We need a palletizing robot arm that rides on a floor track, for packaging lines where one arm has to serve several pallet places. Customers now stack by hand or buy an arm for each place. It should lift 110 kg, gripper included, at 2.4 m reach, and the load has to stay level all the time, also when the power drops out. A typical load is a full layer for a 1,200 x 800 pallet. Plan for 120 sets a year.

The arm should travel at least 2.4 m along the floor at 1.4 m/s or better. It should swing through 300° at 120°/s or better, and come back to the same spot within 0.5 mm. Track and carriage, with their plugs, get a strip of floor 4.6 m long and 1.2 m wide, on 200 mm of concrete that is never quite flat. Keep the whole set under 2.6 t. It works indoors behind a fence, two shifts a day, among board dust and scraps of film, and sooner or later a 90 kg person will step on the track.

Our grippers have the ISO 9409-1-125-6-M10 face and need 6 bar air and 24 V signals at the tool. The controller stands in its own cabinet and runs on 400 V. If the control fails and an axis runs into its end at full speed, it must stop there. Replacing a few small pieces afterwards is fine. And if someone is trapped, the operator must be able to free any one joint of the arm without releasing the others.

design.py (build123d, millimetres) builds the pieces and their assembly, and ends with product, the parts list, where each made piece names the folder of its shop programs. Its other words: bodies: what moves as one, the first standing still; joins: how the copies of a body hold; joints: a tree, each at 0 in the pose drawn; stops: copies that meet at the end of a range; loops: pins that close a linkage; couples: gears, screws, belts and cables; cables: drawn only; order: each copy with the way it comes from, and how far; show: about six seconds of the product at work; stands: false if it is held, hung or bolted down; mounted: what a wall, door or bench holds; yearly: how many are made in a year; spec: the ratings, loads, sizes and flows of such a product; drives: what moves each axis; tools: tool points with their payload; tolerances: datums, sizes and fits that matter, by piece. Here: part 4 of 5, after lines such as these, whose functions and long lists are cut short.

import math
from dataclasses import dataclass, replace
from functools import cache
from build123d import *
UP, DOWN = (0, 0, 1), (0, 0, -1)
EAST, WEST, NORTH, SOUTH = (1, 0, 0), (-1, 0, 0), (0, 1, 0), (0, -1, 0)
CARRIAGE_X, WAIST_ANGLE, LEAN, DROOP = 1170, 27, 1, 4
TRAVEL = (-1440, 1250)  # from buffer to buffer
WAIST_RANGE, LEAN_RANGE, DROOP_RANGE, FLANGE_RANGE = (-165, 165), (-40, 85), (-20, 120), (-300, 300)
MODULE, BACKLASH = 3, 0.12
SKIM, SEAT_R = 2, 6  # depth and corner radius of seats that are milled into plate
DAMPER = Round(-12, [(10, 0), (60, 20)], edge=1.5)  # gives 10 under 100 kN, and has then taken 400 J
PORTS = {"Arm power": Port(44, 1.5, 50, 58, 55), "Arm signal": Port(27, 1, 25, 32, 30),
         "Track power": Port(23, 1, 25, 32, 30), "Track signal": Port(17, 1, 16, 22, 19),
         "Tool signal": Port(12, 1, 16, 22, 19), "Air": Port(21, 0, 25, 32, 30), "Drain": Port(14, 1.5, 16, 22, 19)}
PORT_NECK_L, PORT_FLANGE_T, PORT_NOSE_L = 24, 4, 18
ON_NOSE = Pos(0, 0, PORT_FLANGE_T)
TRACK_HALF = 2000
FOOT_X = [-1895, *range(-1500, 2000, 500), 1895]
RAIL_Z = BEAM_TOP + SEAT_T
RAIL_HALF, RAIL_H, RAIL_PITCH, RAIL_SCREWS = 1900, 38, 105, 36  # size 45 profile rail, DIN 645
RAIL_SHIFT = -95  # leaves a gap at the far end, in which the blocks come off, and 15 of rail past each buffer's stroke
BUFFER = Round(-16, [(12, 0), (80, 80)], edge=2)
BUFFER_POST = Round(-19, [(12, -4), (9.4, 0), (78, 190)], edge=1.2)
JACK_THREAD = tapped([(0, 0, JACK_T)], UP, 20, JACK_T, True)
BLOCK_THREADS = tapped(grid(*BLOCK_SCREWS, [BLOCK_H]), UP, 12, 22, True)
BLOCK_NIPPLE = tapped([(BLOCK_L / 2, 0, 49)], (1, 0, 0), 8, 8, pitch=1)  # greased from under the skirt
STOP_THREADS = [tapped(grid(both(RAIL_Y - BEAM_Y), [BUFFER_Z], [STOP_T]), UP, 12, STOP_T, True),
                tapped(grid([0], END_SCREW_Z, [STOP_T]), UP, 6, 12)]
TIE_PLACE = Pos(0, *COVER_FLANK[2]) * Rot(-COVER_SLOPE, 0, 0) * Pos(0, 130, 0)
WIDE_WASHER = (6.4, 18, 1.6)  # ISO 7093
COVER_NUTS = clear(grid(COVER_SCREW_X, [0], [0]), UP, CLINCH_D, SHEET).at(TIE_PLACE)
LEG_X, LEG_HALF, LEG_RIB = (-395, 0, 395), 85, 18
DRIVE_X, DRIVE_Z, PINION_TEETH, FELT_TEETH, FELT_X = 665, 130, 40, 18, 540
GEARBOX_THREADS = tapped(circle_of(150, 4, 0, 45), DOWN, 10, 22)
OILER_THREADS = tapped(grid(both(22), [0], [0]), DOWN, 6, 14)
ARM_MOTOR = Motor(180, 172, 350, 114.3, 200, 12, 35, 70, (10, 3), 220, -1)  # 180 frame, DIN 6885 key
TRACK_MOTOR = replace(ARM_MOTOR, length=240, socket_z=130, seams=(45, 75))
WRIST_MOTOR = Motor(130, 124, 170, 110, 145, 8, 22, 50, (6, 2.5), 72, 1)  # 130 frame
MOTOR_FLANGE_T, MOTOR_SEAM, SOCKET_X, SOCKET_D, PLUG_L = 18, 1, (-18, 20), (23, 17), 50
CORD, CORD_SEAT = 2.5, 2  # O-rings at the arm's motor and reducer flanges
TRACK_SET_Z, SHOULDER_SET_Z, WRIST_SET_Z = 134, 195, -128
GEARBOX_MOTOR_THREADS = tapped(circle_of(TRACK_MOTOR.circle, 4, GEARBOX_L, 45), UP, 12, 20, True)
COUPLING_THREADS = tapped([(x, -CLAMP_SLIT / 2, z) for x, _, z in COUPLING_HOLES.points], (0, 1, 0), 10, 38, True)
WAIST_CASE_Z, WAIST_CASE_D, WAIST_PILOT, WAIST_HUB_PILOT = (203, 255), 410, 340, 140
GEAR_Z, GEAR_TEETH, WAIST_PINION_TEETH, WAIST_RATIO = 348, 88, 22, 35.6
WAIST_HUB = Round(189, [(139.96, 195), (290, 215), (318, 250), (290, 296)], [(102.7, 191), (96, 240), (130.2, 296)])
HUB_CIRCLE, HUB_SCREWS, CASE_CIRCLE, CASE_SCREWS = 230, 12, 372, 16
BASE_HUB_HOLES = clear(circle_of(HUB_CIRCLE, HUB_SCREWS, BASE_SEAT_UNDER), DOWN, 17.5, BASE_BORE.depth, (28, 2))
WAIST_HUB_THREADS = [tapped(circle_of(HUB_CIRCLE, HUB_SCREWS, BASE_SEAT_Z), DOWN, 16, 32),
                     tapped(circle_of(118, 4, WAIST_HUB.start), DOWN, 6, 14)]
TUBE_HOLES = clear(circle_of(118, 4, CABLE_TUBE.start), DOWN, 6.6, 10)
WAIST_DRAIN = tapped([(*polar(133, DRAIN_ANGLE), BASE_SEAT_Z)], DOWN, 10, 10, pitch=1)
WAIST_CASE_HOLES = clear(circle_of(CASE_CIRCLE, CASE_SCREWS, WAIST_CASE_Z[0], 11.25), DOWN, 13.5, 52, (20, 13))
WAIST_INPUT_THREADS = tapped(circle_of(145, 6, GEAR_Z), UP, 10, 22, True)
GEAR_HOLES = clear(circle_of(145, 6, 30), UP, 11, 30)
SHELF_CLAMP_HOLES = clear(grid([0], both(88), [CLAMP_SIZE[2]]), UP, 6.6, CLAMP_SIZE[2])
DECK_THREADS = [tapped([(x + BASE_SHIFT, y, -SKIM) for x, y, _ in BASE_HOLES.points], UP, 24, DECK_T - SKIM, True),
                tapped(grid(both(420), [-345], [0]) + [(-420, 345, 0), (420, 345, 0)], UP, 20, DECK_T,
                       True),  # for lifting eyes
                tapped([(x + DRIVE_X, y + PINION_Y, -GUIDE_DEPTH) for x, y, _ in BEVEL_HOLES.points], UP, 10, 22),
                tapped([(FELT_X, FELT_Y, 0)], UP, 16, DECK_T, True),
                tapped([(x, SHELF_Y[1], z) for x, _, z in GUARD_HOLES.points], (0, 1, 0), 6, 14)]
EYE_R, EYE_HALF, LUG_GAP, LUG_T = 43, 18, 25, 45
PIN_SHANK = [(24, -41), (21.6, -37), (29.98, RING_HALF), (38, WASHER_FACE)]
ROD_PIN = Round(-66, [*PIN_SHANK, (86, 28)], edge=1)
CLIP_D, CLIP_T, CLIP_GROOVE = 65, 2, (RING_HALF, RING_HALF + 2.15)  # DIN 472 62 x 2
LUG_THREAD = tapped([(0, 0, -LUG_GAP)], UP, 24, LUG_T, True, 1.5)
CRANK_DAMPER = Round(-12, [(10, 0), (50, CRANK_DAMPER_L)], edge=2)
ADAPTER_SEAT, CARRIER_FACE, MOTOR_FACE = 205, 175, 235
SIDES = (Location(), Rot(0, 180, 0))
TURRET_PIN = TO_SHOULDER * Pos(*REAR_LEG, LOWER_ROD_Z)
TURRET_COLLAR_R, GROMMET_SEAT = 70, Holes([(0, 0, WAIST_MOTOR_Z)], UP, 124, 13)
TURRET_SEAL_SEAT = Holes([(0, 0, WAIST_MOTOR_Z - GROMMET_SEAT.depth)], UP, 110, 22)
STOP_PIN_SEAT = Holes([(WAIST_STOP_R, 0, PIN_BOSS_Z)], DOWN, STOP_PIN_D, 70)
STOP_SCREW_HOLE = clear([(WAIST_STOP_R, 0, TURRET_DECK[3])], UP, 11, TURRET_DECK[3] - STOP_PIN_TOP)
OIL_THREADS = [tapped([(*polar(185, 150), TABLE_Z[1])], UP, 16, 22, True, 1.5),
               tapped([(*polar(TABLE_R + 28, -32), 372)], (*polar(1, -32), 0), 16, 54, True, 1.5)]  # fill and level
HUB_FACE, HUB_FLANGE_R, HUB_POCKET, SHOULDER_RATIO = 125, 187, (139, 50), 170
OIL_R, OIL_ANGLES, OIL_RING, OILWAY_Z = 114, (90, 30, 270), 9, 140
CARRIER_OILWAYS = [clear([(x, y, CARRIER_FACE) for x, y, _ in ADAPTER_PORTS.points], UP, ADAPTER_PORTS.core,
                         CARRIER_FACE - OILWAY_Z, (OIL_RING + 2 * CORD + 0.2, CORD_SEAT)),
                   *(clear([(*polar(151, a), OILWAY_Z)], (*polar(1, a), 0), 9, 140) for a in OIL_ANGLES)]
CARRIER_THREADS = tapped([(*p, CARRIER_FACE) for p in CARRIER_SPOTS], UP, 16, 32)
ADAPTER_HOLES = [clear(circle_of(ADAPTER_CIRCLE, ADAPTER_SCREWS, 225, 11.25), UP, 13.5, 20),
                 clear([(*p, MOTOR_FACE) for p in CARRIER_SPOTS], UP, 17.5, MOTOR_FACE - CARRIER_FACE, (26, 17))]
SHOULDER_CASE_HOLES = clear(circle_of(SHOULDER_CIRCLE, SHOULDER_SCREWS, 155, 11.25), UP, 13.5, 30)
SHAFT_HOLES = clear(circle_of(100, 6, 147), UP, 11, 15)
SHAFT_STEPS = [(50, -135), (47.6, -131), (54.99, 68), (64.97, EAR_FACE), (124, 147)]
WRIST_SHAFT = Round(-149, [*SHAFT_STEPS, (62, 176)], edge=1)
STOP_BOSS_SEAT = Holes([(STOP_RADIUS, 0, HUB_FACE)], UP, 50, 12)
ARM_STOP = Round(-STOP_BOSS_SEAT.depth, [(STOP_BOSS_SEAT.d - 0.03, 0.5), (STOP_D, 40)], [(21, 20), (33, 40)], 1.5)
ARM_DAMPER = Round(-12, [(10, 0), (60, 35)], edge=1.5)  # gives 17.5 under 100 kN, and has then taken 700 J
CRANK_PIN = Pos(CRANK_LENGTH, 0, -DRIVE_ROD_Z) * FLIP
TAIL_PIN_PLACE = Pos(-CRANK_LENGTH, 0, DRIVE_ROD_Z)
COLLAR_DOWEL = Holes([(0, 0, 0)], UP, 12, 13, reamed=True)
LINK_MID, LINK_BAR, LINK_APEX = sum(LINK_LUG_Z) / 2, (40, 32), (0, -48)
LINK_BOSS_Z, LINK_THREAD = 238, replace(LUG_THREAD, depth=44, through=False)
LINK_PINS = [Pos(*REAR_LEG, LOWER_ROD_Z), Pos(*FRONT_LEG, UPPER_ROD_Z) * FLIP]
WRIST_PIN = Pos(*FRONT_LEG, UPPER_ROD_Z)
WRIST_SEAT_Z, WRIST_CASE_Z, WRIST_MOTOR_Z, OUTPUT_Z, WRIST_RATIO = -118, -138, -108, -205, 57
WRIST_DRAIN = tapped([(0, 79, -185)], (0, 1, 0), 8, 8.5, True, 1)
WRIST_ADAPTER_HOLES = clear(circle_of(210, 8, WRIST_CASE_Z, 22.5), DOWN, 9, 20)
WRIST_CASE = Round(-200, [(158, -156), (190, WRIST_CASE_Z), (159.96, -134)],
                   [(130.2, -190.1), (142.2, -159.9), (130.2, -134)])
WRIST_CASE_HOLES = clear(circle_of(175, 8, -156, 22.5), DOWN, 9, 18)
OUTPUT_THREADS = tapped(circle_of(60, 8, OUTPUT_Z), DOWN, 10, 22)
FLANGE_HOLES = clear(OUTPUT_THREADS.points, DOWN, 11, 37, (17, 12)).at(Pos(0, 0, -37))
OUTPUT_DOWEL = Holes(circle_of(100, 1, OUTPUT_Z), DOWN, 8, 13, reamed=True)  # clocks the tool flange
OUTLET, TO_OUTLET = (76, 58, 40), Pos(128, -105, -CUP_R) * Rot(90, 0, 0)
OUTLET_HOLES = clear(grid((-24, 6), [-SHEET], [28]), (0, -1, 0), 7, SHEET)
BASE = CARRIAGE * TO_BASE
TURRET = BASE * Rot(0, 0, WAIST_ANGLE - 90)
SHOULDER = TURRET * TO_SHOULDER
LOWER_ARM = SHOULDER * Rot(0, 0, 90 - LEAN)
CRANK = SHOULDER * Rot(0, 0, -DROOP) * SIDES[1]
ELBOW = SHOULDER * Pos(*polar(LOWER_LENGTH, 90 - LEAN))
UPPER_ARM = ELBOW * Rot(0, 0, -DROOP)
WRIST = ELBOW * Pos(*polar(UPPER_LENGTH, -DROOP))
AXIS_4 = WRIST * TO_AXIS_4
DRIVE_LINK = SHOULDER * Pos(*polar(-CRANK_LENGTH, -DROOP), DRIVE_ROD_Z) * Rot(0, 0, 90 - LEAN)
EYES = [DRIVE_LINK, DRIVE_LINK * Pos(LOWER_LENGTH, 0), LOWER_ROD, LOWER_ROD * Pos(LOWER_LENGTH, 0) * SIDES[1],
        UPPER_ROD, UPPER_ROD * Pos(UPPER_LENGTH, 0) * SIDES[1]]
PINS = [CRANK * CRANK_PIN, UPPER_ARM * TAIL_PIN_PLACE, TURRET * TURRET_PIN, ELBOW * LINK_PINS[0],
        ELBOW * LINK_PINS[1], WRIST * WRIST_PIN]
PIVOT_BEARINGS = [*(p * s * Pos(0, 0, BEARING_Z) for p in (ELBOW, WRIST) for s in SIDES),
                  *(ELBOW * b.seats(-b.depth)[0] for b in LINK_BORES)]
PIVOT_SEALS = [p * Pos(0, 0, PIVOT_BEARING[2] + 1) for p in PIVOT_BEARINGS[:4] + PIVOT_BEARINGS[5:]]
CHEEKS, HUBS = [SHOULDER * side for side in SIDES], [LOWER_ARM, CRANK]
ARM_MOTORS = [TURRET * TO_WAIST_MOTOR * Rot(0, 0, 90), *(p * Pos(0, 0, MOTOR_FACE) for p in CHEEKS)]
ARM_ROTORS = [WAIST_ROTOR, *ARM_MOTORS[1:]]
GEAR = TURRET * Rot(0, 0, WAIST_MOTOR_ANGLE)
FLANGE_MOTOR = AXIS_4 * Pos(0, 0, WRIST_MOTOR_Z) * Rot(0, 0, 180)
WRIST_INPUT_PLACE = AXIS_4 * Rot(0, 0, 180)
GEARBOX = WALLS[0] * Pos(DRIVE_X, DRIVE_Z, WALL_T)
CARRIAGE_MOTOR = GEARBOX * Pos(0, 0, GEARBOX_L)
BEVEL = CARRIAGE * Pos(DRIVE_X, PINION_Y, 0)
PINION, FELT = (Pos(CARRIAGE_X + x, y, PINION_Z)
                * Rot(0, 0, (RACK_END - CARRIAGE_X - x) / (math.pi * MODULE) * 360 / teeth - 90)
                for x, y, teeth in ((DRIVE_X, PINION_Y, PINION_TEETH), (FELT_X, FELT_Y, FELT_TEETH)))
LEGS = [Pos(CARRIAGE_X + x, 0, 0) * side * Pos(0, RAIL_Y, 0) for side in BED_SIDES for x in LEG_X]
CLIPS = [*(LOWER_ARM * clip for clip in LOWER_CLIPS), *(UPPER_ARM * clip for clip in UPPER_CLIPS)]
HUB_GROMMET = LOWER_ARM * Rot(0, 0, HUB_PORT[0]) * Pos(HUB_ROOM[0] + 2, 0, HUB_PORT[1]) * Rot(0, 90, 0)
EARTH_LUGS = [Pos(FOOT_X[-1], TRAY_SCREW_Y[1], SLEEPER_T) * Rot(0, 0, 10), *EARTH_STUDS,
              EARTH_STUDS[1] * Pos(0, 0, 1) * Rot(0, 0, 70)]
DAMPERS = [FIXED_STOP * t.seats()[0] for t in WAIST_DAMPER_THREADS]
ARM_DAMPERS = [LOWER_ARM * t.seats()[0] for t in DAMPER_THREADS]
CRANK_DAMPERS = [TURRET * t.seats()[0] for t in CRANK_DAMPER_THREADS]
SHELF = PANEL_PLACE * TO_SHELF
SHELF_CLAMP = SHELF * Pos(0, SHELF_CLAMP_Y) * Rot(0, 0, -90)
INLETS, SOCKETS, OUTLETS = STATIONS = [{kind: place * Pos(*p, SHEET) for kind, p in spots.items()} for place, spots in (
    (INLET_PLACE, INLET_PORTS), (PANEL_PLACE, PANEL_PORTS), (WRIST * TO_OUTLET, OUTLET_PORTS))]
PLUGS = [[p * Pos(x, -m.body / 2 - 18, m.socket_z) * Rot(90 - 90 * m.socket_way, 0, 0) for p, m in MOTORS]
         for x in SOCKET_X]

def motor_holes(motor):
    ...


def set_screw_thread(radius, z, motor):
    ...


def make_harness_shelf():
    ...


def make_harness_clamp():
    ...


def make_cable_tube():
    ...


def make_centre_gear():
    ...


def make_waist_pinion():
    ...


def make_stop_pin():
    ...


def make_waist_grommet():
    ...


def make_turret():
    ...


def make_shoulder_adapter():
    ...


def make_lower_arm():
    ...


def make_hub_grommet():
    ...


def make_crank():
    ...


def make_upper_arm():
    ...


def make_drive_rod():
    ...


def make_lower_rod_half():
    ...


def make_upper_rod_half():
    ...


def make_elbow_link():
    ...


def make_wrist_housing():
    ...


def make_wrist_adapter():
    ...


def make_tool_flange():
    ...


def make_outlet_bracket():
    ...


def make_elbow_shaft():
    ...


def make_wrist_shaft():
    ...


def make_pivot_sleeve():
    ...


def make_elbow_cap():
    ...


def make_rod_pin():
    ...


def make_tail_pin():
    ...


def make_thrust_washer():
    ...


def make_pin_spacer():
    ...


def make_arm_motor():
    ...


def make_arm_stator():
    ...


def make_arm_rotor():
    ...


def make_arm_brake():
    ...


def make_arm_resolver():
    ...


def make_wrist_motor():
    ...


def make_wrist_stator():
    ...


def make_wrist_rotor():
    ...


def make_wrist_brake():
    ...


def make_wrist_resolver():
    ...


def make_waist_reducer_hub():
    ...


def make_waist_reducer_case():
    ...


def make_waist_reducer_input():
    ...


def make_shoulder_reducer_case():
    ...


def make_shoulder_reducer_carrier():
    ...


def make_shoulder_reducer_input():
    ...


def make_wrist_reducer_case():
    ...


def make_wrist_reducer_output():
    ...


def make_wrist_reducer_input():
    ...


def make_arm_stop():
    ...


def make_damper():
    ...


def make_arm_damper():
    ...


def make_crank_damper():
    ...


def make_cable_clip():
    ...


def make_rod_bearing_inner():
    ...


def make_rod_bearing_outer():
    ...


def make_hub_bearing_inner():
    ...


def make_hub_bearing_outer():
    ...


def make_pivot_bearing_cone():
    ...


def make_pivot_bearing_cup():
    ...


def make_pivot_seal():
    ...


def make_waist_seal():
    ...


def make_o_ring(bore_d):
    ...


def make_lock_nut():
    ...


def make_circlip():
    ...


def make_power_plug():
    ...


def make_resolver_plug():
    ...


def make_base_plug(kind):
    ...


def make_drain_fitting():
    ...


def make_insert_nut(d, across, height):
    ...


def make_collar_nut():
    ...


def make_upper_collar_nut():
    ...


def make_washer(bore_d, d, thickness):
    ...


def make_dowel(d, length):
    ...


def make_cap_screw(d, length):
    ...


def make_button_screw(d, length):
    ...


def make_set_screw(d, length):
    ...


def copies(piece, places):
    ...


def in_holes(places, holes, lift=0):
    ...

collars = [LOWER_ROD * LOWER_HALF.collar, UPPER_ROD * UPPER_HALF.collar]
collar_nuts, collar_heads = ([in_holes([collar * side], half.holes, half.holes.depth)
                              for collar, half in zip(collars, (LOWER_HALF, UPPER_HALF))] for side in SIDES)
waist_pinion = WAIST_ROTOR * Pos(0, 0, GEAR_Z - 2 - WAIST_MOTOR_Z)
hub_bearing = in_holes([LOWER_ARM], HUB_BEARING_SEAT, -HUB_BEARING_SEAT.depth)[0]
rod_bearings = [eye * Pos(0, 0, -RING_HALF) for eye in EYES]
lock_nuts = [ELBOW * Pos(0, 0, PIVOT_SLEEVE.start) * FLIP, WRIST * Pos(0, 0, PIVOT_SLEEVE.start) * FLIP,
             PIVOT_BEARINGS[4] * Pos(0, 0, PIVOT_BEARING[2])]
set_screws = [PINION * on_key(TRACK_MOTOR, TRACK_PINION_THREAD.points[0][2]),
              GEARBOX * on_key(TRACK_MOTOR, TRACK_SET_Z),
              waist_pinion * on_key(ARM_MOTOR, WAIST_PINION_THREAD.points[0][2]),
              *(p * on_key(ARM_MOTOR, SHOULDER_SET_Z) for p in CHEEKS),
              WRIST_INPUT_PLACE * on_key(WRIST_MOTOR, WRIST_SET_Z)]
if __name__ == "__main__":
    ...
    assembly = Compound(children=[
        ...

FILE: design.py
        *copies(make_insert_nut(6, 10, 5.2), [p * Pos(0, 0, 1) for p in EARTH_LUGS[1::2]]),  # Earth nut
        SHELF * make_harness_shelf(),  # Harness shelf-1
        SHELF_CLAMP * make_harness_clamp(),  # Harness clamp-1
        *copies(make_washer(*WIDE_WASHER), in_holes([SHELF_CLAMP], SHELF_CLAMP_HOLES)),  # Harness washer
        *copies(make_cap_screw(6, 40), in_holes([SHELF_CLAMP], SHELF_CLAMP_HOLES, WIDE_WASHER[2])),  # Harness screw
        SOCKETS["Arm power"] * ON_NOSE * make_base_plug("Arm power"),  # Arm power plug-1
        SOCKETS["Arm signal"] * ON_NOSE * make_base_plug("Arm signal"),  # Arm signal plug-1
        SOCKETS["Tool signal"] * ON_NOSE * make_base_plug("Tool signal"),  # Tool signal plug-1
        in_holes([BASE], WAIST_DRAIN)[0] * make_drain_fitting(),  # Drain fitting-1
        BASE * make_waist_reducer_hub(),  # Waist reducer hub-1
        TURRET * make_waist_reducer_case(),  # Waist reducer case-1
        GEAR * make_waist_reducer_input(),  # Waist reducer input-1
        *copies(make_cap_screw(16, 55), in_holes([BASE], BASE_HUB_HOLES)),  # Waist hub screw
        *copies(make_cap_screw(12, 60), in_holes([TURRET], WAIST_CASE_HOLES)),  # Waist case screw
        BASE * Pos(0, 0, WAIST_CASE_Z[1] + CORD_SEAT / 2) * make_o_ring(WAIST_PILOT),  # Waist O-ring-1
        BASE * Pos(0, 0, WAIST_HUB.start + CORD_SEAT / 2) * make_o_ring(96),  # Tube O-ring-1
        BASE * make_cable_tube(),  # Cable tube-1
        *copies(make_cap_screw(6, 20), in_holes([BASE], TUBE_HOLES)),  # Tube screw
        GEAR * Pos(0, 0, GEAR_Z) * make_centre_gear(),  # Centre gear-1
        *copies(make_cap_screw(10, 50), in_holes([GEAR * Pos(0, 0, GEAR_Z)], GEAR_HOLES)),  # Gear screw
        waist_pinion * make_waist_pinion(),  # Waist pinion-1
        TURRET * make_turret(),  # Turret-1
        in_holes([TURRET], TURRET_SEAL_SEAT, -TURRET_SEAL_SEAT.depth)[0] * make_waist_seal(),  # Waist seal-1
        in_holes([TURRET], GROMMET_SEAT, -GROMMET_SEAT.depth)[0] * make_waist_grommet(),  # Waist grommet-1
        *copies(make_set_screw(16, 10), [in_holes([TURRET], t, -1)[0] for t in OIL_THREADS]),  # Oil plug
        TURRET * Pos(STOP_PIN_SEAT.points[0]) * make_stop_pin(),  # Stop pin-1
        in_holes([TURRET], STOP_SCREW_HOLE)[0] * make_cap_screw(10, 65),  # Stop pin screw-1
        *copies(make_arm_motor(), ARM_MOTORS),  # Arm motor
        *copies(make_arm_stator(), ARM_MOTORS),  # Arm stator
        *copies(make_arm_rotor(), ARM_ROTORS),  # Arm rotor
        *copies(make_arm_brake(), ARM_MOTORS),  # Arm brake
        *copies(make_arm_resolver(), ARM_MOTORS),  # Arm resolver
        *copies(make_o_ring(114), [p * Pos(0, 0, -CORD_SEAT / 2) for p in ARM_MOTORS]),  # Motor O-ring
        *copies(make_cap_screw(12, 35), in_holes([CARRIAGE_MOTOR, *ARM_MOTORS], motor_holes(ARM_MOTOR))),  # Motor screw
        *copies(make_shoulder_reducer_case(), HUBS),  # Shoulder reducer case
        *copies(make_shoulder_reducer_carrier(), CHEEKS),  # Shoulder reducer carrier
        *copies(make_shoulder_reducer_input(), CHEEKS),  # Shoulder reducer input
        *copies(make_cap_screw(12, 50), in_holes(HUBS, SHOULDER_CASE_HOLES)),  # Shoulder case screw
        *copies(make_shoulder_adapter(), CHEEKS),  # Shoulder adapter
        *copies(make_o_ring(150), [p * Pos(0, 0, CARRIER_FACE - CORD_SEAT / 2) for p in CHEEKS]),  # Shoulder O-ring
        *copies(make_o_ring(OIL_RING), in_holes(CHEEKS, CARRIER_OILWAYS[0], CORD_SEAT / 2)),  # Port O-ring
        *copies(make_cap_screw(12, 40), in_holes(CHEEKS, ADAPTER_HOLES[0])),  # Adapter screw
        *copies(make_cap_screw(16, 70), in_holes(CHEEKS, ADAPTER_HOLES[1])),  # Carrier screw
        LOWER_ARM * make_lower_arm(),  # Lower arm-1
        in_holes([LOWER_ARM], STOP_BOSS_SEAT)[0] * make_arm_stop(),  # Arm stop-1
        in_holes([LOWER_ARM], STOP_BOSS_SEAT, ARM_STOP.inner[0][1])[0] * make_cap_screw(20, 60),  # Arm stop screw-1
        *copies(make_damper(), DAMPERS),  # Damper
        *copies(make_arm_damper(), ARM_DAMPERS),  # Arm damper
        *copies(make_crank_damper(), CRANK_DAMPERS),  # Crank damper
        hub_bearing * make_hub_bearing_outer(),  # Hub bearing outer-1
        hub_bearing * make_hub_bearing_inner(),  # Hub bearing inner-1
        HUB_GROMMET * make_hub_grommet(),  # Hub grommet-1
        *copies(make_cable_clip(), CLIPS),  # Cable clip
        *copies(make_button_screw(6, 12), [p * Pos(0, 0, 2) for p in CLIPS]),  # Clip screw
        CRANK * make_crank(),  # Crank-1
        UPPER_ARM * make_upper_arm(),  # Upper arm-1
        UPPER_ARM * make_elbow_shaft(),  # Elbow shaft-1
        WRIST * make_wrist_shaft(),  # Wrist shaft-1
        *copies(make_cap_screw(10, 35), in_holes([UPPER_ARM, WRIST], SHAFT_HOLES)),  # Shaft screw
        *copies(make_pivot_bearing_cup(), PIVOT_BEARINGS),  # Pivot bearing cup
        *copies(make_pivot_bearing_cone(), PIVOT_BEARINGS),  # Pivot bearing cone
        *copies(make_pivot_seal(), PIVOT_SEALS),  # Pivot seal
        *copies(make_pivot_sleeve(), [ELBOW, WRIST]),  # Pivot sleeve
        *copies(make_lock_nut(), lock_nuts),  # Lock nut
        ELBOW * make_elbow_link(),  # Elbow link-1
        ELBOW * make_elbow_cap(),  # Elbow cap-1
        DRIVE_LINK * make_drive_rod(),  # Drive rod-1
        *copies(make_lower_rod_half(), EYES[2:4]),  # Lower rod half
        *copies(make_upper_rod_half(), EYES[4:]),  # Upper rod half
        *copies(make_dowel(12, 24), in_holes(collars, COLLAR_DOWEL, -12)),  # Collar dowel
        *copies(make_cap_screw(12, 55), collar_heads[0]),  # Collar screw
        *copies(make_collar_nut(), collar_nuts[0]),  # Collar nut
        *copies(make_cap_screw(8, 50), collar_heads[1]),  # Upper collar screw
        *copies(make_upper_collar_nut(), collar_nuts[1]),  # Upper collar nut
        *copies(make_rod_bearing_outer(), rod_bearings),  # Rod bearing outer
        *copies(make_rod_bearing_inner(), rod_bearings),  # Rod bearing inner
        *copies(make_circlip(), [eye * Pos(0, 0, CLIP_GROOVE[0]) for eye in EYES]),  # Circlip
        *copies(make_thrust_washer(), [p * s * Pos(0, 0, EYE_HALF) for p in PINS for s in SIDES]),  # Thrust washer
        *copies(make_pin_spacer(), PINS),  # Pin spacer
        *copies(make_rod_pin(), PINS[2:]),  # Rod pin
        *copies(make_tail_pin(), PINS[:2]),  # Tail pin
        WRIST * make_wrist_housing(),  # Wrist housing-1
        AXIS_4 * make_wrist_adapter(),  # Wrist adapter-1
        *copies(make_cap_screw(8, 40), in_holes([AXIS_4], WRIST_ADAPTER_HOLES)),  # Wrist adapter screw
        AXIS_4 * make_wrist_reducer_case(),  # Wrist reducer case-1
        AXIS_4 * make_wrist_reducer_output(),  # Wrist reducer output-1
        WRIST_INPUT_PLACE * make_wrist_reducer_input(),  # Wrist reducer input-1
        *copies(make_cap_screw(8, 30), in_holes([AXIS_4], WRIST_CASE_HOLES)),  # Wrist case screw
        FLANGE_MOTOR * make_wrist_motor(),  # Wrist motor-1
        FLANGE_MOTOR * make_wrist_stator(),  # Wrist stator-1
        FLANGE_MOTOR * make_wrist_rotor(),  # Wrist rotor-1
        FLANGE_MOTOR * make_wrist_brake(),  # Wrist brake-1
        FLANGE_MOTOR * make_wrist_resolver(),  # Wrist resolver-1
        FLANGE_MOTOR * Pos(0, 0, -CORD_SEAT / 2) * make_o_ring(110),  # Wrist O-ring-1
        AXIS_4 * Pos(0, 0, WRIST_CASE.outer[-1][1] + CORD_SEAT / 2) * make_o_ring(155),  # Wrist case O-ring-1
        *copies(make_cap_screw(8, 30), in_holes([FLANGE_MOTOR], motor_holes(WRIST_MOTOR))),  # Wrist motor screw
        AXIS_4 * make_tool_flange(),  # Tool flange-1
        *copies(make_cap_screw(10, 40), in_holes([AXIS_4], FLANGE_HOLES)),  # Flange screw
        in_holes([AXIS_4], OUTPUT_DOWEL, -12)[0] * make_dowel(8, 24),  # Flange dowel-1
        WRIST * TO_OUTLET * make_outlet_bracket(),  # Outlet bracket-1
        *copies(make_button_screw(6, 16), in_holes([WRIST * TO_OUTLET], OUTLET_HOLES)),  # Outlet screw
        *copies(make_set_screw(8, 8), set_screws),  # Set screw
        *copies(make_power_plug(), PLUGS[0]),  # Power plug
        *copies(make_resolver_plug(), PLUGS[1]),  # Resolver plug
    ])


# ---------------------------------------------------------------- the product

def named(piece, first, last=None):
    """Copies first to last of a piece; with one number, the first so many."""
    return [f"{piece}-{k}" for k in (range(first, last + 1) if last else range(1, first + 1))]


def spot(place, x=0, y=0, z=0):
    return [round(v, 4) for v in (place * Pos(x, y, z)).position]


def heading(place, x=0, y=0, z=0):
    return [round(v, 7) for v in ((place * Pos(x, y, z)).position - place.position).normalized()]


def female(*sets):
    return [{"male": False, "d": h.d, "pitch": h.pitch, "from": list(p), "to": list(Vector(p) - Vector(h.way) * h.depth)}
            for h in sets for p in h.points]


def thread(d, pitch, z0, z1, male=True, x=0, y=0):
    return [{"male": male, "d": d, "pitch": pitch, "from": [x, y, z0], "to": [x, y, z1]}]


def made(names, material, finish, **more):
    return {name: {"folder": name.lower().replace(" ", "_"), "material": material, "finish": finish, **more}
            for name in names}


def unit(name, grams, finish="steel", material="steel", **more):
    return {"bought": name, "grams": grams, "finish": finish, "material": material, **more}


def motor_pieces(kind, motor, name, grams, finish):
    sockets = [t for x, d in zip(SOCKET_X, SOCKET_D)
               for t in thread(d, 1, motor.socket_z, motor.socket_z + 14 * motor.socket_way, x=x, y=-motor.body / 2 - 18)]
    return {f"{kind} motor": unit(name, grams[0], finish, "aluminium", threads=sockets),
            f"{kind} stator": unit(name, grams[1], "copper"),
            f"{kind} rotor": unit(name, grams[2]), f"{kind} brake": unit(name, grams[3], "blackened steel"),
            f"{kind} resolver": unit(name, grams[4], "brass")}


def port_pieces(kind, name, grams, *covers, nut=True):
    """A socket with its nut, and the plug or cap that screws onto it."""
    port = PORTS[kind]
    nose = thread(port.nose, port.pitch, PORT_FLANGE_T, PORT_NOSE_L) if port.pitch else []
    lock = unit(f"thin lock nut M{port.neck} x 1.5", port.neck // 3, "nickel", "brass",
                threads=thread(port.neck, 1.5, 0, 5, False))
    return {f"{kind} socket": unit(name.format("panel socket"), grams, "nickel", "zinc",
                                   threads=thread(port.neck, 1.5, 0, -PORT_NECK_L) + nose),
            **({f"{kind} nut": lock} if nut else {}),
            **{f"{kind} {cover}": unit(name.format(cover) if cover == "plug" else f"sealing cap M{port.nose} x {port.pitch}",
                                       mass, "nickel", "zinc", threads=thread(port.nose, port.pitch, 2, 14, False))
               for cover, mass in covers}}


def fixed_parts(kind, k=1):
    return [f"{kind} {part}-{k}" for part in ("motor", "stator", "brake", "resolver")]


def put(names, way=UP, travel=100):
    return {"put": [names] if isinstance(names, str) else names, "from": list(way), "travel": travel}


def lead(names, *moves):
    """Straight moves, each a direction and a length, from the place outward."""
    return {"put": names, "path": [[length * v for v in way] for way, length in moves]}


def group(name, first, *steps):
    return {"group": name, "steps": [{"put": [first] if isinstance(first, str) else first}, *steps]}


def hinge(name, on, moves, place, axis, limits=None, pose=0, **more):
    return {"name": name, "type": "hinge", "on": on, "moves": moves, "at": spot(place), "axis": list(axis),
            **({"range": [v - pose for v in limits]} if limits else {}), **more}


def drive(joint, motor, k, rated, peak, speed):
    return {"joint": joint, "by": [f"{motor} stator-{k}", f"{motor} rotor-{k}"], "rated": rated, "peak": peak,
            "speed": speed, "brake": True}


GREY, ORANGE, DARK = "#b4b4cc paint", "#e25a05 paint", "#3a3a38 paint"
NEAR, FAR = heading(SHOULDER, z=1), heading(SHOULDER, z=-1)
GUIDE = "linear guide size 45, rail 3800 long with three flanged ball blocks"
BEVEL_BOX = "spiral bevel gearbox size 160, 1:1, 500 Nm, 660 Nm peak, with extended output neck"
TRACK_REDUCER = "planetary reducer size 140, 10:1, 450 Nm"
WAIST_REDUCER = "hollow two-stage cycloidal reducer 35.6:1, 3140 Nm, with main bearings and seals"
SHOULDER_REDUCER = "two-stage cycloidal reducer 170:1, 4400 Nm, with main bearings, seals and input gear"
WRIST_REDUCER = "two-stage cycloidal reducer 57:1, 410 Nm, with main bearings, seal and input gear"
SERVO = ("AC servo motor 400 V {} with absolute resolver unit (own 17-bit converter and battery-fed turn counter, RS-485), "
         "PTC thermal protector and 24 V power-off brake")
ROD_BEARING_NAME = "sealed spherical roller bearing BS2-2206-2RS, 30 x 62 x 25, greased for life"
HUB_BEARING_NAME = "sealed deep-groove ball bearing 6020-2RS, 100 x 150 x 24, greased for life"
# Screws in the drives, joints, stops and collars are class 12.9, their nuts class 12; all are set with thread-locking compound.
STANDARD_PARTS = {
    "ISO4762 M6x12": ["Earth screw"], "ISO4762 M6x20": ["Tube screw", "Support screw"],
    "ISO4762 M6x25": ["Lubricator screw"], "ISO4762 M6x40": ["Harness screw"], "ISO4762 M6x50": ["Clamp screw"],
    "ISO4762 M8x25": ["Bracket screw"], "ISO4762 M8x30": ["Rack screw", "Wrist case screw", "Wrist motor screw"],
    "ISO4762 M8x40": ["Wrist adapter screw"], "ISO4762 M8x45": ["Wall screw", "Hanger screw"],
    "ISO4762 M8x50": ["Upper collar screw"],
    "ISO4762 M10x35": ["Push screw", "Coupling screw", "Track reducer screw", "Shaft screw"],
    "ISO4762 M10x40": ["Flange screw"], "ISO4762 M10x50": ["Gear screw"], "ISO4762 M10x55": ["Bevel screw"],
    "ISO4762 M10x65": ["Stop pin screw"],
    "ISO4762 M12x35": ["Rail screw", "Motor screw"], "ISO4762 M12x40": ["Adapter screw", "Leg tie screw"],
    "ISO4762 M12x50": ["Block screw", "Shoulder case screw"], "ISO4762 M12x55": ["Collar screw"],
    "ISO4762 M12x60": ["Waist case screw"],
    "ISO4762 M16x45": ["Leg screw"], "ISO4762 M16x55": ["Waist hub screw"],
    "ISO4762 M16x70": ["Carrier screw"], "ISO4762 M16x80": ["Waist stop screw"], "ISO4762 M20x60": ["Arm stop screw"],
    "ISO4017 M24x80": ["Base bolt"],
    "ISO7380 M6x12": ["Tray screw", "Tie screw", "End cover screw", "Hood screw", "Guard screw", "Axle screw",
                      "Floor screw", "Clip screw"],
    "ISO7380 M6x16": ["Plate screw", "Cover screw", "Outlet screw"], "ISO7380 M3x6": ["Board screw"],
    "ISO4026 M8x8": ["Set screw"],
    "ISO7040 M6": ["Earth nut"], "ISO4032 M8": ["Upper collar nut"], "ISO4032 M12": ["Collar nut"], "ISO4035 M20": ["Jack nut"],
    "ISO4035 M10": ["Push nut"], "ISO7089 M24": ["Base washer"],
    "ISO2338 16x40": ["Base dowel"], "ISO2338 12x24": ["Collar dowel"],
    "ISO2338 8x24": ["Wall dowel", "Flange dowel"], "ISO2338 8x35": ["Rack dowel"],
    "STANDOFF M3x12": ["Standoff"], "CLINCH M6": ["Clinch nut"], "STUD M6x16": ["Earth stud"], "ORING 9x2.5": ["Port O-ring"],
    "ORING 96x2.5": ["Tube O-ring"], "ORING 110x2.5": ["Wrist O-ring"], "ORING 114x2.5": ["Motor O-ring"],
    "ORING 150x2.5": ["Shoulder O-ring"], "ORING 155x2.5": ["Wrist case O-ring"], "ORING 340x2.5": ["Waist O-ring"],
}

PIN_THREAD = thread(LUG_THREAD.d, LUG_THREAD.pitch, PIN_SHANK[0][1], ROD_PIN.start)
NUT_THREAD = thread(50, 1.5, SHAFT_STEPS[0][1], WRIST_SHAFT.start)

pieces = {
    **made(["Sleeper", "Jack sleeper", "Bed beam", "Rail seat", "Short rail seat", "Rack ledge", "Gusset", "Gearbox wall",
            "Back wall", "Chain bracket", "Cable hanger", "Cover support", "Leg tie"], "mild steel S235", DARK),
    **made(["Jack pad"], "mild steel S235", DARK, threads=female(JACK_THREAD)),
    **made(["Carriage plate"], "mild steel S235", DARK, threads=female(DECK_THREADS[3])),
    **made(["Stop plate"], "structural steel S355", ORANGE, threads=female(STOP_THREADS[0])),
    **made(["Waist stop", "Harness shelf"], "mild steel S235", GREY),
    **made(["Top cover", "Joint strip", "Cover tie", "End cover", "Inlet cover"], "steel DC01", ORANGE),
    **made(["Chain tray", "Drive hood", "Pinion guard"], "steel DC01", DARK),
    **made(["Connector plate", "Base floor", "Outlet bracket"], "steel DC01", GREY),
    **made(["Carriage leg"], "ductile iron", DARK),
    **made(["Base", "Lower arm", "Drive rod", "Lower rod half", "Upper rod half", "Shoulder adapter"], "ductile iron",
           GREY),
    **made(["Turret"], "ductile iron", GREY, threads=female(LUG_THREAD.at(TURRET_PIN))),
    **made(["Crank"], "ductile iron", GREY, threads=female(LUG_THREAD.at(CRANK_PIN))),
    **made(["Upper arm"], "ductile iron", GREY, threads=female(LUG_THREAD.at(TAIL_PIN_PLACE))),
    **made(["Elbow link"], "ductile iron", GREY,
           threads=female(LUG_THREAD.at(LINK_PINS[0]), LINK_THREAD.at(LINK_PINS[1]))),
    **made(["Wrist housing"], "aluminium A356", GREY, threads=female(LUG_THREAD.at(WRIST_PIN))),  # temper T6
    **made(["Elbow cap"], "aluminium 6061-T6", GREY),
    **made(["Wrist adapter", "Tool flange", "Pivot sleeve", "Pin spacer", "Cable tube", "Stop pin"], "steel C45",
           "zinc steel"),
    **made(["Buffer post"], "steel C45", "zinc steel", threads=thread(12, 1.75, -4, BUFFER_POST.start)),
    **made(["Felt axle"], "steel C45", "zinc steel", threads=thread(16, 2, 4, 24)),
    **made(["Rod pin", "Tail pin"], "alloy steel 42CrMo4", GREY, threads=PIN_THREAD),
    **made(["Wrist shaft"], "alloy steel 42CrMo4", GREY, threads=NUT_THREAD),
    **made(["Elbow shaft"], "alloy steel 42CrMo4", GREY, threads=NUT_THREAD + thread(50, 1.5, 231, 245)),
    **made(["Track pinion", "Waist pinion", "Centre gear"], "alloy steel 42CrMo4", "blackened steel"),
    **made(["Plate gasket", "Waist grommet", "Hub grommet", "Hood grommet", "Wall grommet"], "rubber NBR", "black rubber"),
    **made(["Thrust washer", "Cable clamp", "Harness clamp"], "acetal (POM)", "black plastic"),
    **made(["Measurement board"], "FR4", "green plastic"),
    **{name: {"bought": size} for size, names in STANDARD_PARTS.items() for name in names},
    "Jack screw": {"bought": "ISO4017 M20x60", "finish": "blackened steel"},
    **motor_pieces("Track", TRACK_MOTOR, SERVO.format("5 kW 24 Nm 13 A at 2000 rpm, 3000 rpm at most, short frame,"),
                   (8500, 5200, 5500, 3000, 300), "#8d9a9c paint"),
    **motor_pieces("Arm", ARM_MOTOR, SERVO.format("8.9 kW 28.4 Nm 21 A at 3000 rpm, 4500 rpm at most,"),
                   (7000, 9000, 6500, 3200, 300), GREY),
    **motor_pieces("Wrist", WRIST_MOTOR, SERVO.format("2.3 kW 7.2 Nm 5.5 A at 3000 rpm, 4500 rpm at most,"),
                   (3200, 1200, 1500, 900, 200), GREY),
    "Rail": unit(GUIDE, 41700, "blackened steel"),
    "Ball block": unit(GUIDE, 3700, threads=female(BLOCK_THREADS, BLOCK_NIPPLE)),
    "Grease nipple": unit("grease nipple DIN 71412 A, M8 x 1", 4, "zinc steel", threads=thread(8, 1, 0, -5.5)),
    "Rack": unit("rack, module 3, 29 x 29, 315 induction-hardened teeth", 16800),
    "Buffer": unit("cellular polyurethane buffer 80 x 80, 1.5 kJ, with M12 stud", 350, "black plastic", "TPU",
                   threads=thread(12, 1.75, 0, BUFFER.start)),
    "Damper": unit("polyurethane buffer 60 x 20, 400 J, with M10 stud", 100, GREY, "TPU",
                   threads=thread(10, 1.5, 0, DAMPER.start)),
    "Arm damper": unit("polyurethane buffer 60 x 35, 700 J, with M10 stud", 150, GREY, "TPU",
                       threads=thread(10, 1.5, 0, ARM_DAMPER.start)),
    "Crank damper": unit("single-use crash damper 50 x 40, 60 kN over 20, 1200 J, with M10 stud", 150, DARK, "aluminium",
                         threads=thread(10, 1.5, 0, CRANK_DAMPER.start)),
    "Arm stop": unit("stop bush 70 x 40 with a 50 x 12 pilot, steel with a polyurethane tyre", 650, GREY),
    **{name: unit("hardened dowel with pulling thread, ISO 8735 16 x 40", 58) for name in ("Leg dowel", "Leg tie dowel")},
    "Stop dowel": unit("hardened dowel with pulling thread, ISO 8735 16 x 80", 120),
    "Cable clip": unit("rubber-lined clip DIN 3016, 25 x 15", 18, "zinc steel"),
    "Earth lug": unit("ring terminal M6, 4 mm2", 3, "tin", "copper"),
    "Oil plug": unit("sealant-coated taper plug DIN 906 M16 x 1.5", 12, "zinc steel", threads=thread(16, 1.5, 0, -10)),
    "Small plug": unit("sealant-coated taper plug DIN 906 M8 x 1", 2, "zinc steel", threads=thread(8, 1, 0, -8)),
    "Chain end": unit("energy chain 164 x 35, R 100, 1840 long, with dividers: its end bracket", 150, "black plastic",
                      "PA6-GF30"),
    "Hood plug": unit("blanking grommet for a 70 hole", 30, "black rubber", "rubber NBR"),
    "Bevel case": unit(BEVEL_BOX, 17000, DARK, "cast iron"),
    "Bevel input": unit(BEVEL_BOX, 2400),
    "Bevel output": unit(BEVEL_BOX, 5200),
    "Coupling": unit("backlash-free jaw coupling size 42, steel clamp hubs, 35 bores with keyways, 560 Nm", 4800,
                     threads=female(COUPLING_THREADS)),
    "Bevel washer": unit("heavy washer DIN 7349 for M10", 12, "zinc steel"),
    "Track reducer case": unit(TRACK_REDUCER, 12000, ORANGE, threads=female(GEARBOX_THREADS, GEARBOX_MOTOR_THREADS)),
    "Track reducer output": unit(TRACK_REDUCER, 4000),
    "Track reducer input": unit(TRACK_REDUCER, 1000, threads=female(set_screw_thread(30, TRACK_SET_Z, TRACK_MOTOR))),
    "Felt pinion": unit("felt lubricating pinion, module 3, 18 teeth, on a plain bush", 40, "grey felt", "felt"),
    "Lubricator": unit("spring-driven lubricant dispenser, 125 cm3", 350, "#9a9a9a plastic", "PA6",
                       threads=female(OILER_THREADS)),
    **{name: unit("wide washer ISO 7093 for M6", 3, "zinc steel")
       for name in ("Axle washer", "Clamp washer", "Harness washer")},
    "Waist reducer hub": unit(WAIST_REDUCER, 42000, threads=female(*WAIST_HUB_THREADS, WAIST_DRAIN)),
    "Waist reducer case": unit(WAIST_REDUCER, 31000, GREY),
    "Waist reducer input": unit(WAIST_REDUCER, 6500, threads=female(WAIST_INPUT_THREADS)),
    "Shoulder reducer case": unit(SHOULDER_REDUCER, 24000, GREY),
    "Shoulder reducer carrier": unit(SHOULDER_REDUCER, 40000, threads=female(CARRIER_THREADS)),
    "Shoulder reducer input": unit(SHOULDER_REDUCER, 1400,
                                   threads=female(set_screw_thread(28.5, SHOULDER_SET_Z, ARM_MOTOR))),
    "Wrist reducer case": unit(WRIST_REDUCER, 4000, GREY, threads=female(WRIST_DRAIN)),
    "Wrist reducer output": unit(WRIST_REDUCER, 5000, "blackened steel", threads=female(OUTPUT_THREADS)),
    "Wrist reducer input": unit(WRIST_REDUCER, 400, threads=female(set_screw_thread(21, WRIST_SET_Z, WRIST_MOTOR))),
    "Pivot bearing cup": unit("tapered roller bearing 32011, 55 x 90 x 23", 170),
    "Pivot bearing cone": unit("tapered roller bearing 32011, 55 x 90 x 23", 390),
    "Rod bearing outer": unit(ROD_BEARING_NAME, 130),
    "Rod bearing inner": unit(ROD_BEARING_NAME, 210),
    "Hub bearing outer": unit(HUB_BEARING_NAME, 600),
    "Hub bearing inner": unit(HUB_BEARING_NAME, 650),
    "Pivot seal": unit("radial shaft seal 65 x 90 x 10", 45, "black rubber", "rubber NBR"),
    "Waist seal": unit("radial shaft seal 90 x 110 x 12", 60, "black rubber", "rubber NBR"),
    "Lock nut": unit("self-locking shaft nut GUK M50 x 1.5", 160, threads=thread(50, 1.5, 0, 14, False)),
    "Circlip": unit("circlip DIN 472 62 x 2", 11, "blackened steel", "spring steel", flexible=True),
    "Power plug": unit("keyed M23 power plug, 8 poles, 630 V 30 A, 60 A for 3 s", 110, "nickel", "zinc",
                       threads=thread(23, 1, 2, 14, False)),
    "Resolver plug": unit("keyed M17 signal plug, 12 poles", 50, "nickel", "zinc", threads=thread(17, 1, 2, 14, False)),
    **port_pieces("Arm power", "keyed power {}, shell 28, 22 poles, 630 V 26 A, 60 A for 3 s, for four cables", 260,
                  ("plug", 320), ("cap", 60)),
    **port_pieces("Arm signal", "keyed M27 signal {}, 21 poles, 60 V", 70, ("plug", 120), ("cap", 30)),
    **port_pieces("Track power", "keyed M23 power {}, 8 poles, 630 V 30 A", 70, ("cap", 25)),
    **port_pieces("Track signal", "keyed M17 signal {}, 12 poles, 60 V", 35, ("cap", 16)),
    **port_pieces("Tool signal", "keyed M12 signal {}, 12 poles, 30 V 1.5 A", 25, ("plug", 35), ("cap", 10)),
    **port_pieces("Air", "push-in bulkhead union for 12 mm hose, 16 bar", 80),
    **port_pieces("Drain", "sealant-coated screw-in union M16 x 1.5 for 8 mm hose", 40, ("cap", 12), nut=False),
    "Drain fitting": unit("long push-in fitting M10 x 1 for 8 mm hose, with sealing ring", 40, "nickel", "brass",
                          threads=thread(WAIST_DRAIN.d, WAIST_DRAIN.pitch, 0, -7)),
    "Brake button": unit("sealed changeover push-button 16 mm with guard collar, 24 V 5 A", 22, "black plastic", "zinc",
                         threads=thread(16, 1, 0, -24)),
    "Button nut": unit("thin lock nut M16 x 1", 4, "nickel", "brass", threads=thread(16, 1, 0, 4, False)),
    "Brake sign": unit("self-adhesive engraved sign 60 x 60 x 1: hold the arm with a crane or fork truck before you free a brake",
                       10, "#f2c200 paint", "aluminium"),
}

RODS = ["Drive rod-1", "Drive rod-1", *named("Lower rod half", 2), *named("Upper rod half", 2)]
PIN_COPIES = named("Tail pin", 2) + named("Rod pin", 4)
SLEEPERS = [f"{'Sleeper' if k % 2 else 'Jack sleeper'}-{k // 2 + 1}" for k in range(len(FOOT_X))]
BASE_PLUGS = ["Arm power plug-1", "Arm signal plug-1", "Tool signal plug-1"]
BARRELS = ["Lower arm-1"] * 2 + ["Upper arm-1"] * 2 + ["Elbow link-1"] * 2


def eye_parts(*ends):
    return [name for k in ends
            for name in (f"Rod bearing outer-{k}", f"Circlip-{k}", *named("Thrust washer", 2 * k - 1, 2 * k))]


def port_parts(station, *parts):
    """The sockets or nuts in the inlet cover (station 0), the connector plate (1) or the outlet bracket (2)."""
    return [f"{kind} {part}-{sum(kind in s for s in STATIONS[:station + 1])}" for kind in STATIONS[station] for part in parts]


def pin_parts(*ends):
    return [name for k in ends for name in (PIN_COPIES[k - 1], f"Pin spacer-{k}", f"Rod bearing inner-{k}")]


bodies = {
    "bed": SLEEPERS,
    "carriage": [
        "Carriage plate-1", *named("Ball block", 6), *named("Carriage leg", 6), *named("Block screw", 24),
        *named("Grease nipple", 6), *named("Wall dowel", 2), *named("Wall screw", 7), *named("Hanger screw", 2),
        *named("Push screw", 2), *named("Push nut", 2), *named("Bevel washer", 4),
        *named("Leg tie", 2), *named("Leg tie screw", 12), *named("Leg tie dowel", 6), *named("Leg dowel", 12),
        *named("Leg screw", 12), "Chain bracket-1", *named("Bracket screw", 2), "Chain end-2", "Cable hanger-1",
        *named("Cable clamp", 4, 5), *named("Clamp washer", 7, 10), *named("Clamp screw", 7, 10),
        "Gearbox wall-1", "Back wall-1", "Drive hood-1", *named("Hood screw", 6), "Hood plug-1", "Hood grommet-1",
        "Wall grommet-1", "Pinion guard-1",
        *named("Guard screw", 2), "Bevel case-1", *named("Bevel screw", 4), "Track reducer case-1",
        *named("Track reducer screw", 4), *fixed_parts("Track"), *named("Motor screw", 4), "Power plug-1",
        "Resolver plug-1",
        "Felt axle-1", "Axle washer-1", "Axle screw-1", "Lubricator-1", *named("Lubricator screw", 2),
        "Base-1", *named("Base dowel", 2), *named("Base washer", 8), *named("Base bolt", 8), "Base floor-1",
        *named("Floor screw", 8), *named("Small plug", 6), "Plate gasket-1", "Connector plate-1", *named("Plate screw", 6),
        *named("Standoff", 4), "Measurement board-1", *named("Board screw", 4), *named("Brake button", 4),
        *named("Button nut", 4), "Brake sign-1", "Earth stud-1", "Earth lug-2", "Earth nut-1", *BASE_PLUGS,
        *port_parts(1, "socket", "nut"), "Harness shelf-1", "Harness clamp-1", *named("Harness washer", 2),
        *named("Harness screw", 2), "Waist reducer hub-1", *named("Waist hub screw", HUB_SCREWS), "Drain fitting-1",
        "Drain socket-1", "Drain cap-1", *named("Stop dowel", 2), *named("Damper", 2),
        "Cable tube-1", "Tube O-ring-1", *named("Tube screw", 4), "Waist stop-1", *named("Waist stop screw", 4)],
    "track pinion": ["Track pinion-1", "Bevel output-1", "Set screw-1"],
    "felt pinion": ["Felt pinion-1"],
    "cross shaft": ["Bevel input-1", "Coupling-1", "Track reducer output-1", *named("Coupling screw", 2)],
    "track rotor": ["Track rotor-1", "Track reducer input-1", "Set screw-2"],
    "turret": [
        "Turret-1", "Waist reducer case-1", *named("Waist case screw", CASE_SCREWS), "Waist seal-1", "Waist O-ring-1",
        "Waist grommet-1", *named("Oil plug", 2), "Stop pin-1", "Stop pin screw-1",
        *(name for k in (1, 2, 3) for name in fixed_parts("Arm", k)), *named("Motor O-ring", 3),
        *named("Motor screw", 5, 16), *named("Power plug", 2, 4), *named("Resolver plug", 2, 4),
        *named("Shoulder adapter", 2), *named("Adapter screw", 32), *named("Shoulder O-ring", 2),
        *named("Small plug", 7, 12), *named("Port O-ring", 6), *named("Crank damper", 2),
        *named("Carrier screw", 16), *named("Shoulder reducer carrier", 2), *pin_parts(3)],
    "centre gear": ["Centre gear-1", "Waist reducer input-1", *named("Gear screw", 6)],
    "waist rotor": ["Arm rotor-1", "Waist pinion-1", "Set screw-3"],
    "shoulder rotor": ["Arm rotor-2", "Shoulder reducer input-1", "Set screw-4"],
    "crank rotor": ["Arm rotor-3", "Shoulder reducer input-2", "Set screw-5"],
    "lower arm": ["Lower arm-1", "Shoulder reducer case-1", *named("Shoulder case screw", 16), "Arm stop-1",
                  "Arm stop screw-1", *named("Arm damper", 2), "Hub grommet-1", "Cable clip-1", "Clip screw-1",
                  "Small plug-16", *named("Pivot bearing cup", 2), *named("Pivot seal", 2), "Hub bearing outer-1"],
    "crank": ["Crank-1", "Shoulder reducer case-2", *named("Shoulder case screw", 17, 32), *pin_parts(1), "Hub bearing inner-1"],
    "drive rod": ["Drive rod-1", *eye_parts(1, 2)],
    "upper arm": ["Upper arm-1", "Elbow shaft-1", *named("Shaft screw", 6), "Pivot sleeve-1", "Lock nut-1", "Lock nut-3",
                  *named("Pivot bearing cone", 2), *named("Pivot bearing cone", 5, 6), *named("Pivot bearing cup", 3, 4),
                  *named("Pivot seal", 3, 4), *pin_parts(2), *named("Cable clip", 2, 3), *named("Clip screw", 2, 3),
                  "Small plug-17"],
    "elbow link": ["Elbow link-1", "Elbow cap-1", *named("Pivot bearing cup", 5, 6), "Pivot seal-5", *pin_parts(4, 5)],
    "lower rod": [*RODS[2:4], "Collar dowel-1", *named("Collar screw", 4), *named("Collar nut", 4), *eye_parts(3, 4)],
    "upper rod": [*RODS[4:], "Collar dowel-2", *named("Upper collar screw", 4), *named("Upper collar nut", 4), *eye_parts(5, 6)],
    "wrist": ["Wrist housing-1", "Wrist shaft-1", *named("Shaft screw", 7, 12), "Pivot sleeve-2", "Lock nut-2",
              *pin_parts(6), *named("Pivot bearing cone", 3, 4), "Wrist adapter-1", *named("Wrist adapter screw", 8),
              "Outlet bracket-1", *named("Outlet screw", 2), *port_parts(2, "socket", "nut"), "Tool signal cap-2",
              *named("Small plug", 13, 15), "Wrist reducer case-1", "Wrist case O-ring-1", *named("Wrist case screw", 8),
              *fixed_parts("Wrist"), "Wrist O-ring-1", *named("Wrist motor screw", 4), "Power plug-5", "Resolver plug-5"],
    "flange": ["Tool flange-1", "Wrist reducer output-1", *named("Flange screw", 8), "Flange dowel-1"],
    "flange rotor": ["Wrist rotor-1", "Wrist reducer input-1", "Set screw-6"],
}

# The bed, and the connector plate with its shelf, are MIG fillet weldments.
joins = [
    *([beam, sleeper, "weld"] for beam in named("Bed beam", 2) for sleeper in SLEEPERS),
    *([f"{seat}-{k}", f"Bed beam-{k}", "weld"] for seat in ("Rail seat", "Short rail seat") for k in (1, 2)),
    ["Rack ledge-1", "Bed beam-1", "weld"],
    *([f"Gusset-{k + 1}", f"Bed beam-{k // 18 + 1}", "weld"] for k in range(36)),
    *([f"Gusset-{k + 1}", (SLEEPERS + SLEEPERS[::-1])[k // 2], "weld"] for k in range(36)),
    *([f"Jack pad-{k + 1}", f"Jack sleeper-{k // 2 + 1}", "weld"] for k in range(10)),
    *([f"Stop plate-{k}", f"{piece}-{side}", "weld"] for k, side in enumerate((2, 1, 1, 2), 1)
      for piece in ("Bed beam", "Rail seat" if k < 3 else "Short rail seat")),
    ["Harness shelf-1", "Connector plate-1", "weld"],
    ["Brake sign-1", "Connector plate-1", "glue"],
    *([f"Clinch nut-{k + 1}", f"Top cover-{k // 2 + 1}", "press"] for k in range(8)),
    *([dowel, "Carriage plate-1", "press"] for dowel in named("Base dowel", 2) + named("Wall dowel", 2)),
    *([dowel, "Rack ledge-1", "press"] for dowel in named("Rack dowel", 4)),
    *([f"Leg dowel-{k + 1}", f"Carriage leg-{k // 2 + 1}", "press"] for k in range(12)),
    *([f"Leg tie dowel-{k}", f"Carriage leg-{k}", "press"] for k in range(1, 7)),
    *([dowel, "Base-1", "press"] for dowel in named("Stop dowel", 2)), ["Flange dowel-1", "Wrist reducer output-1", "press"],
    ["Track pinion-1", "Bevel output-1", "press"], ["Waist pinion-1", "Arm rotor-1", "press"],
    *(["Coupling-1", shaft, "clamp"] for shaft in ("Bevel input-1", "Track reducer output-1")),
    *([standoff, "Connector plate-1", "press"] for standoff in named("Standoff", 4)),
    *([f"Rod bearing outer-{k}", rod, "press"] for k, rod in enumerate(RODS, 1)),
    *([f"Circlip-{k}", rod, "snap"] for k, rod in enumerate(RODS, 1)),
    *([f"Pivot bearing cup-{k}", barrel, "press"] for k, barrel in enumerate(BARRELS, 1)),
    *([f"Pivot seal-{k}", barrel, "press"] for k, barrel in enumerate(BARRELS[:5], 1)),
    ["Collar dowel-1", "Lower rod half-1", "press"], ["Collar dowel-2", "Upper rod half-1", "press"],
    ["Earth stud-1", "Connector plate-1", "press"], ["Earth stud-2", "Inlet cover-1", "press"],
    ["Hub bearing outer-1", "Lower arm-1", "press"],
    ["Waist seal-1", "Turret-1", "press"], ["Elbow cap-1", "Elbow link-1", "press"],
    ["Waist grommet-1", "Turret-1", "press"], ["Hub grommet-1", "Lower arm-1", "press"],
    ["Hood grommet-1", "Drive hood-1", "glue"], ["Wall grommet-1", "Gearbox wall-1", "press"],
    ["Hood plug-1", "Drive hood-1", "snap"],
]

joints = [
    {"name": "track", "type": "slide", "on": "bed", "moves": "carriage", "at": spot(LEGS[1], z=RAIL_Z + RAIL_H / 2),
     "axis": list(EAST),
     "range": [x - CARRIAGE_X for x in TRAVEL]},
    hinge("waist", "carriage", "turret", BASE * Pos(0, 0, WAIST_CASE_Z[1]), UP, WAIST_RANGE, WAIST_ANGLE),
    hinge("shoulder", "turret", "lower arm", CHEEKS[0] * Pos(0, 0, HUB_FACE), FAR, LEAN_RANGE, LEAN,
          after={"crank": 22 - DROOP}),
    hinge("crank", "turret", "crank", CHEEKS[1] * Pos(0, 0, HUB_FACE), FAR, DROOP_RANGE, DROOP,
          after={"shoulder": 50 - LEAN}),
    hinge("elbow", "lower arm", "upper arm", ELBOW, FAR),
    hinge("drive rod", "crank", "drive rod", EYES[0], FAR),
    hinge("elbow link", "upper arm", "elbow link", ELBOW * Pos(0, 0, LINK_MID), FAR),
    hinge("lower rod", "turret", "lower rod", EYES[2], FAR),
    hinge("upper rod", "elbow link", "upper rod", EYES[4], FAR),
    hinge("wrist", "upper arm", "wrist", WRIST, FAR),
    hinge("flange", "wrist", "flange", AXIS_4 * Pos(0, 0, -175), UP, FLANGE_RANGE),
    hinge("track pinion", "carriage", "track pinion", BEVEL, UP),
    hinge("felt pinion", "carriage", "felt pinion", FELT * Pos(0, 0, 17), UP),
    hinge("cross shaft", "carriage", "cross shaft", GEARBOX, SOUTH),
    hinge("track rotor", "carriage", "track rotor", CARRIAGE_MOTOR, SOUTH),
    hinge("centre gear", "turret", "centre gear", GEAR * Pos(0, 0, 300), UP),
    hinge("waist rotor", "turret", "waist rotor", ARM_MOTORS[0], UP),
    hinge("shoulder rotor", "turret", "shoulder rotor", ARM_MOTORS[1], FAR),
    hinge("crank rotor", "turret", "crank rotor", ARM_MOTORS[2], FAR),
    hinge("flange rotor", "wrist", "flange rotor", FLANGE_MOTOR, UP),
]

couples = [
    {"follows": "track pinion", "drive": "track", "ratio": -360 / (math.pi * MODULE * PINION_TEETH),
     "between": ["Track pinion-1", "Rack-1"]},
    {"follows": "felt pinion", "drive": "track", "ratio": -360 / (math.pi * MODULE * FELT_TEETH),
     "between": ["Felt pinion-1", "Rack-1"]},
    {"follows": "cross shaft", "drive": "track pinion", "ratio": -1, "between": ["Bevel input-1", "Bevel output-1"],
     "unit": True},
    {"follows": "track rotor", "drive": "cross shaft", "ratio": 10,
     "between": ["Track reducer input-1", "Track reducer output-1"], "unit": True},
    {"follows": "centre gear", "drive": "waist", "ratio": -WAIST_RATIO,
     "between": ["Waist reducer input-1", "Waist reducer hub-1"], "unit": True},
    {"follows": "waist rotor", "drive": "centre gear", "ratio": -GEAR_TEETH / WAIST_PINION_TEETH,
     "between": ["Waist pinion-1", "Centre gear-1"]},
    *({"follows": f"{joint} rotor", "drive": joint, "ratio": -SHOULDER_RATIO, "unit": True,
       "between": [f"Shoulder reducer input-{k}", f"Shoulder reducer case-{k}"]}
      for k, joint in ((1, "shoulder"), (2, "crank"))),
    {"follows": "flange rotor", "drive": "flange", "ratio": WRIST_RATIO,
     "between": ["Wrist reducer input-1", "Wrist reducer output-1"], "unit": True},
]


def eye_steps(k):
    way, head, lug = heading(EYES[k - 1], z=1), heading(PINS[k - 1], z=1), heading(PINS[k - 1], z=-1)
    return [put([f"Rod bearing outer-{k}", f"Rod bearing inner-{k}"], way, 40), put(f"Circlip-{k}", way, 20),
            put(f"Thrust washer-{2 * k - 1}", head, 20), put(f"Thrust washer-{2 * k}", lug, 20),
            put(f"Pin spacer-{k}", lug, 30)]


def barrel_steps(k, seal=True):
    way = heading(PIVOT_BEARINGS[k - 1], z=1)
    return [put([f"Pivot bearing cup-{k}", f"Pivot bearing cone-{k}"], way, 50),
            *[put(f"Pivot seal-{min(k, 5)}", way, 20)] * seal]


def rod_group(name, k, place, collar):
    along, back = heading(place, x=1), heading(place, x=-1)
    return group(name, RODS[2 * k], put(f"Collar dowel-{k}", along, 30), put(RODS[2 * k + 1], along, 30),
                 put(named(f"{collar} screw", 4), back, 60), put(named(f"{collar} nut", 4), along, 30),
                 *eye_steps(2 * k + 1), *eye_steps(2 * k + 2))


def damper_steps(name, places):
    return [put(f"{name}-{k}", heading(place, z=1), 20) for k, place in enumerate(places, 1)]


def pivot_steps(k, shaft):
    return [put(shaft, NEAR, 300), put(named("Shaft screw", 6 * k - 5, 6 * k), NEAR, 45), put(f"Pivot sleeve-{k}", FAR, 90),
            put(f"Lock nut-{k}", FAR, 25)]


def motor_steps(k, gear):
    """An arm motor takes its O-ring and gear on the bench, and goes in with them."""
    place = ARM_ROTORS[k - 1]
    out, into = heading(place, z=1), heading(place, z=-1)
    return [group(f"motor {k}", [*fixed_parts("Arm", k), f"Arm rotor-{k}"], put(f"Motor O-ring-{k}", into),
                  put(gear, into, 80),
                  put(f"Set screw-{k + 2}", heading(place, x=1), 20)),
            put(f"@motor {k}", out, 200), put(named("Motor screw", 4 * k + 1, 4 * k + 4), out, 45)]


def reducer_steps(k, way):
    return [put([f"Shoulder reducer case-{k}", f"Shoulder reducer carrier-{k}"], way),
            put(named("Shoulder case screw", 16 * k - 15, 16 * k), way), put(named("Port O-ring", 3 * k - 2, 3 * k), way, 20)]


def shoulder_steps(k, way):
    """Once a reducer stands between the cheeks, its adapter and its motor follow from outside."""
    return [put(f"Shoulder O-ring-{k}", way), put(f"Shoulder adapter-{k}", way),
            put(named("Carrier screw", 8 * k - 7, 8 * k), way), put(named("Adapter screw", 16 * k - 15, 16 * k), way, 70),
            *motor_steps(k + 1, f"Shoulder reducer input-{k}"), put(named("Small plug", 3 * k + 4, 3 * k + 6), way, 30)]


order = [
    # bed
    {"put": SLEEPERS}, put(named("Bed beam", 2)), put(named("Gusset", 36)), put(named("Jack pad", 10)),
    put("Rack ledge-1"), put(named("Rail seat", 2)), put(named("Short rail seat", 2)),
    put(named("Stop plate", 2), EAST), put(named("Stop plate", 3, 4), WEST),
    put(named("Jack nut", 10), travel=30), put(named("Jack screw", 10), travel=65),
    put(named("Rail", 2)), put(named("Rail screw", 2 * RAIL_SCREWS)), put("Rack-1"), put(named("Rack screw", 24)),
    put(named("Rack dowel", 4)),
    *(lead([f"Ball block-{k}", f"Ball block-{k + 3}"], (EAST, TRACK_HALF + RAIL_SHIFT - CARRIAGE_X - x), (UP, 200))
      for k, x in enumerate(LEG_X, 1)),
    put(named("Grease nipple", 3), EAST, 15), put(named("Grease nipple", 4, 6), WEST, 15),
    put(named("Carriage leg", 6)), put(named("Block screw", 24)), put("Chain bracket-1"), put(named("Bracket screw", 2)),
    put(named("Leg tie", 2)), put(named("Leg tie screw", 12)), put(named("Leg tie dowel", 6)),
    put(named("Chain tray", 2)), put(named("Tray screw", 4)), put(named("Chain end", 2)), put(named("Cable clamp", 4)),
    put(named("Clamp washer", 8)), put(named("Clamp screw", 8)), put("Earth lug-1"), put("Earth screw-1"),
    put(named("Buffer post", 2), WEST, 25), put(named("Buffer", 2), WEST, 25), put(named("Buffer", 3, 4), EAST, 25),
    # covers
    put(named("Cover support", 5)), lead(named("Support screw", 10), (UP, 25), (EAST, 45), (UP, 300)),
    *(group(f"cover {k}", f"Top cover-{k}", put(named("Clinch nut", 2 * k - 1, 2 * k), heading(TIE_PLACE, z=-1), 20))
      for k in range(1, 5)),
    *(put(f"@cover {k}", travel=200) for k in range(1, 5)), put(named("Joint strip", 5) + named("Cover tie", 5)),
    put(named("Cover screw", 16)), put(named("Tie screw", 8), COVER_NUTS.way, 25),
    group("inlet", "Inlet cover-1", put("Earth stud-2", EAST), put("Earth lug-3", WEST), put("Earth lug-4", WEST),
          put("Earth nut-2", WEST), put(port_parts(0, "socket"), EAST), put(port_parts(0, "nut"), WEST),
          put([f"{kind} cap-1" for kind in INLETS if kind != "Air"], EAST)),
    put("@inlet", EAST), put(named("End cover screw", 4), EAST),
    put("End cover-1", WEST), put(named("End cover screw", 5, 8), WEST),
    # carriage and track drive
    group("deck", "Carriage plate-1", put(named("Wall dowel", 2)), put(["Gearbox wall-1", "Back wall-1"]),
          put(named("Wall screw", 7), DOWN), put("Cable hanger-1", DOWN), put(named("Hanger screw", 2)),
          put(named("Base dowel", 2)), put("Cable clamp-5", DOWN), put(named("Clamp washer", 9, 10), DOWN),
          put(named("Clamp screw", 9, 10), DOWN),
          put(["Bevel case-1", "Bevel input-1", "Bevel output-1"], travel=480), put(named("Bevel washer", 4), travel=45),
          put(named("Bevel screw", 4), travel=65), put(named("Push nut", 2), NORTH, 20), put(named("Push screw", 2), NORTH, 45),
          put("Track pinion-1", DOWN), put("Set screw-1", heading(PINION, x=1), 25), put("Felt axle-1", DOWN),
          put("Felt pinion-1", DOWN), put("Axle washer-1", DOWN), put("Axle screw-1", DOWN)),
    lead(["@deck"], (UP, SKIM + 1), (NORTH, 60), (UP, 300)), put(named("Leg screw", 12)), put(named("Leg dowel", 12)),
    put("Coupling-1", SOUTH, 200),
    put(["Track reducer case-1", "Track reducer output-1", "Track reducer input-1"], SOUTH, 120),
    *(lead([f"Track reducer screw-{k}" for k in pair], (NORTH, 45), (way, 60), (UP, 200))
      for pair, way in (((1, 4), EAST), ((2, 3), WEST))),
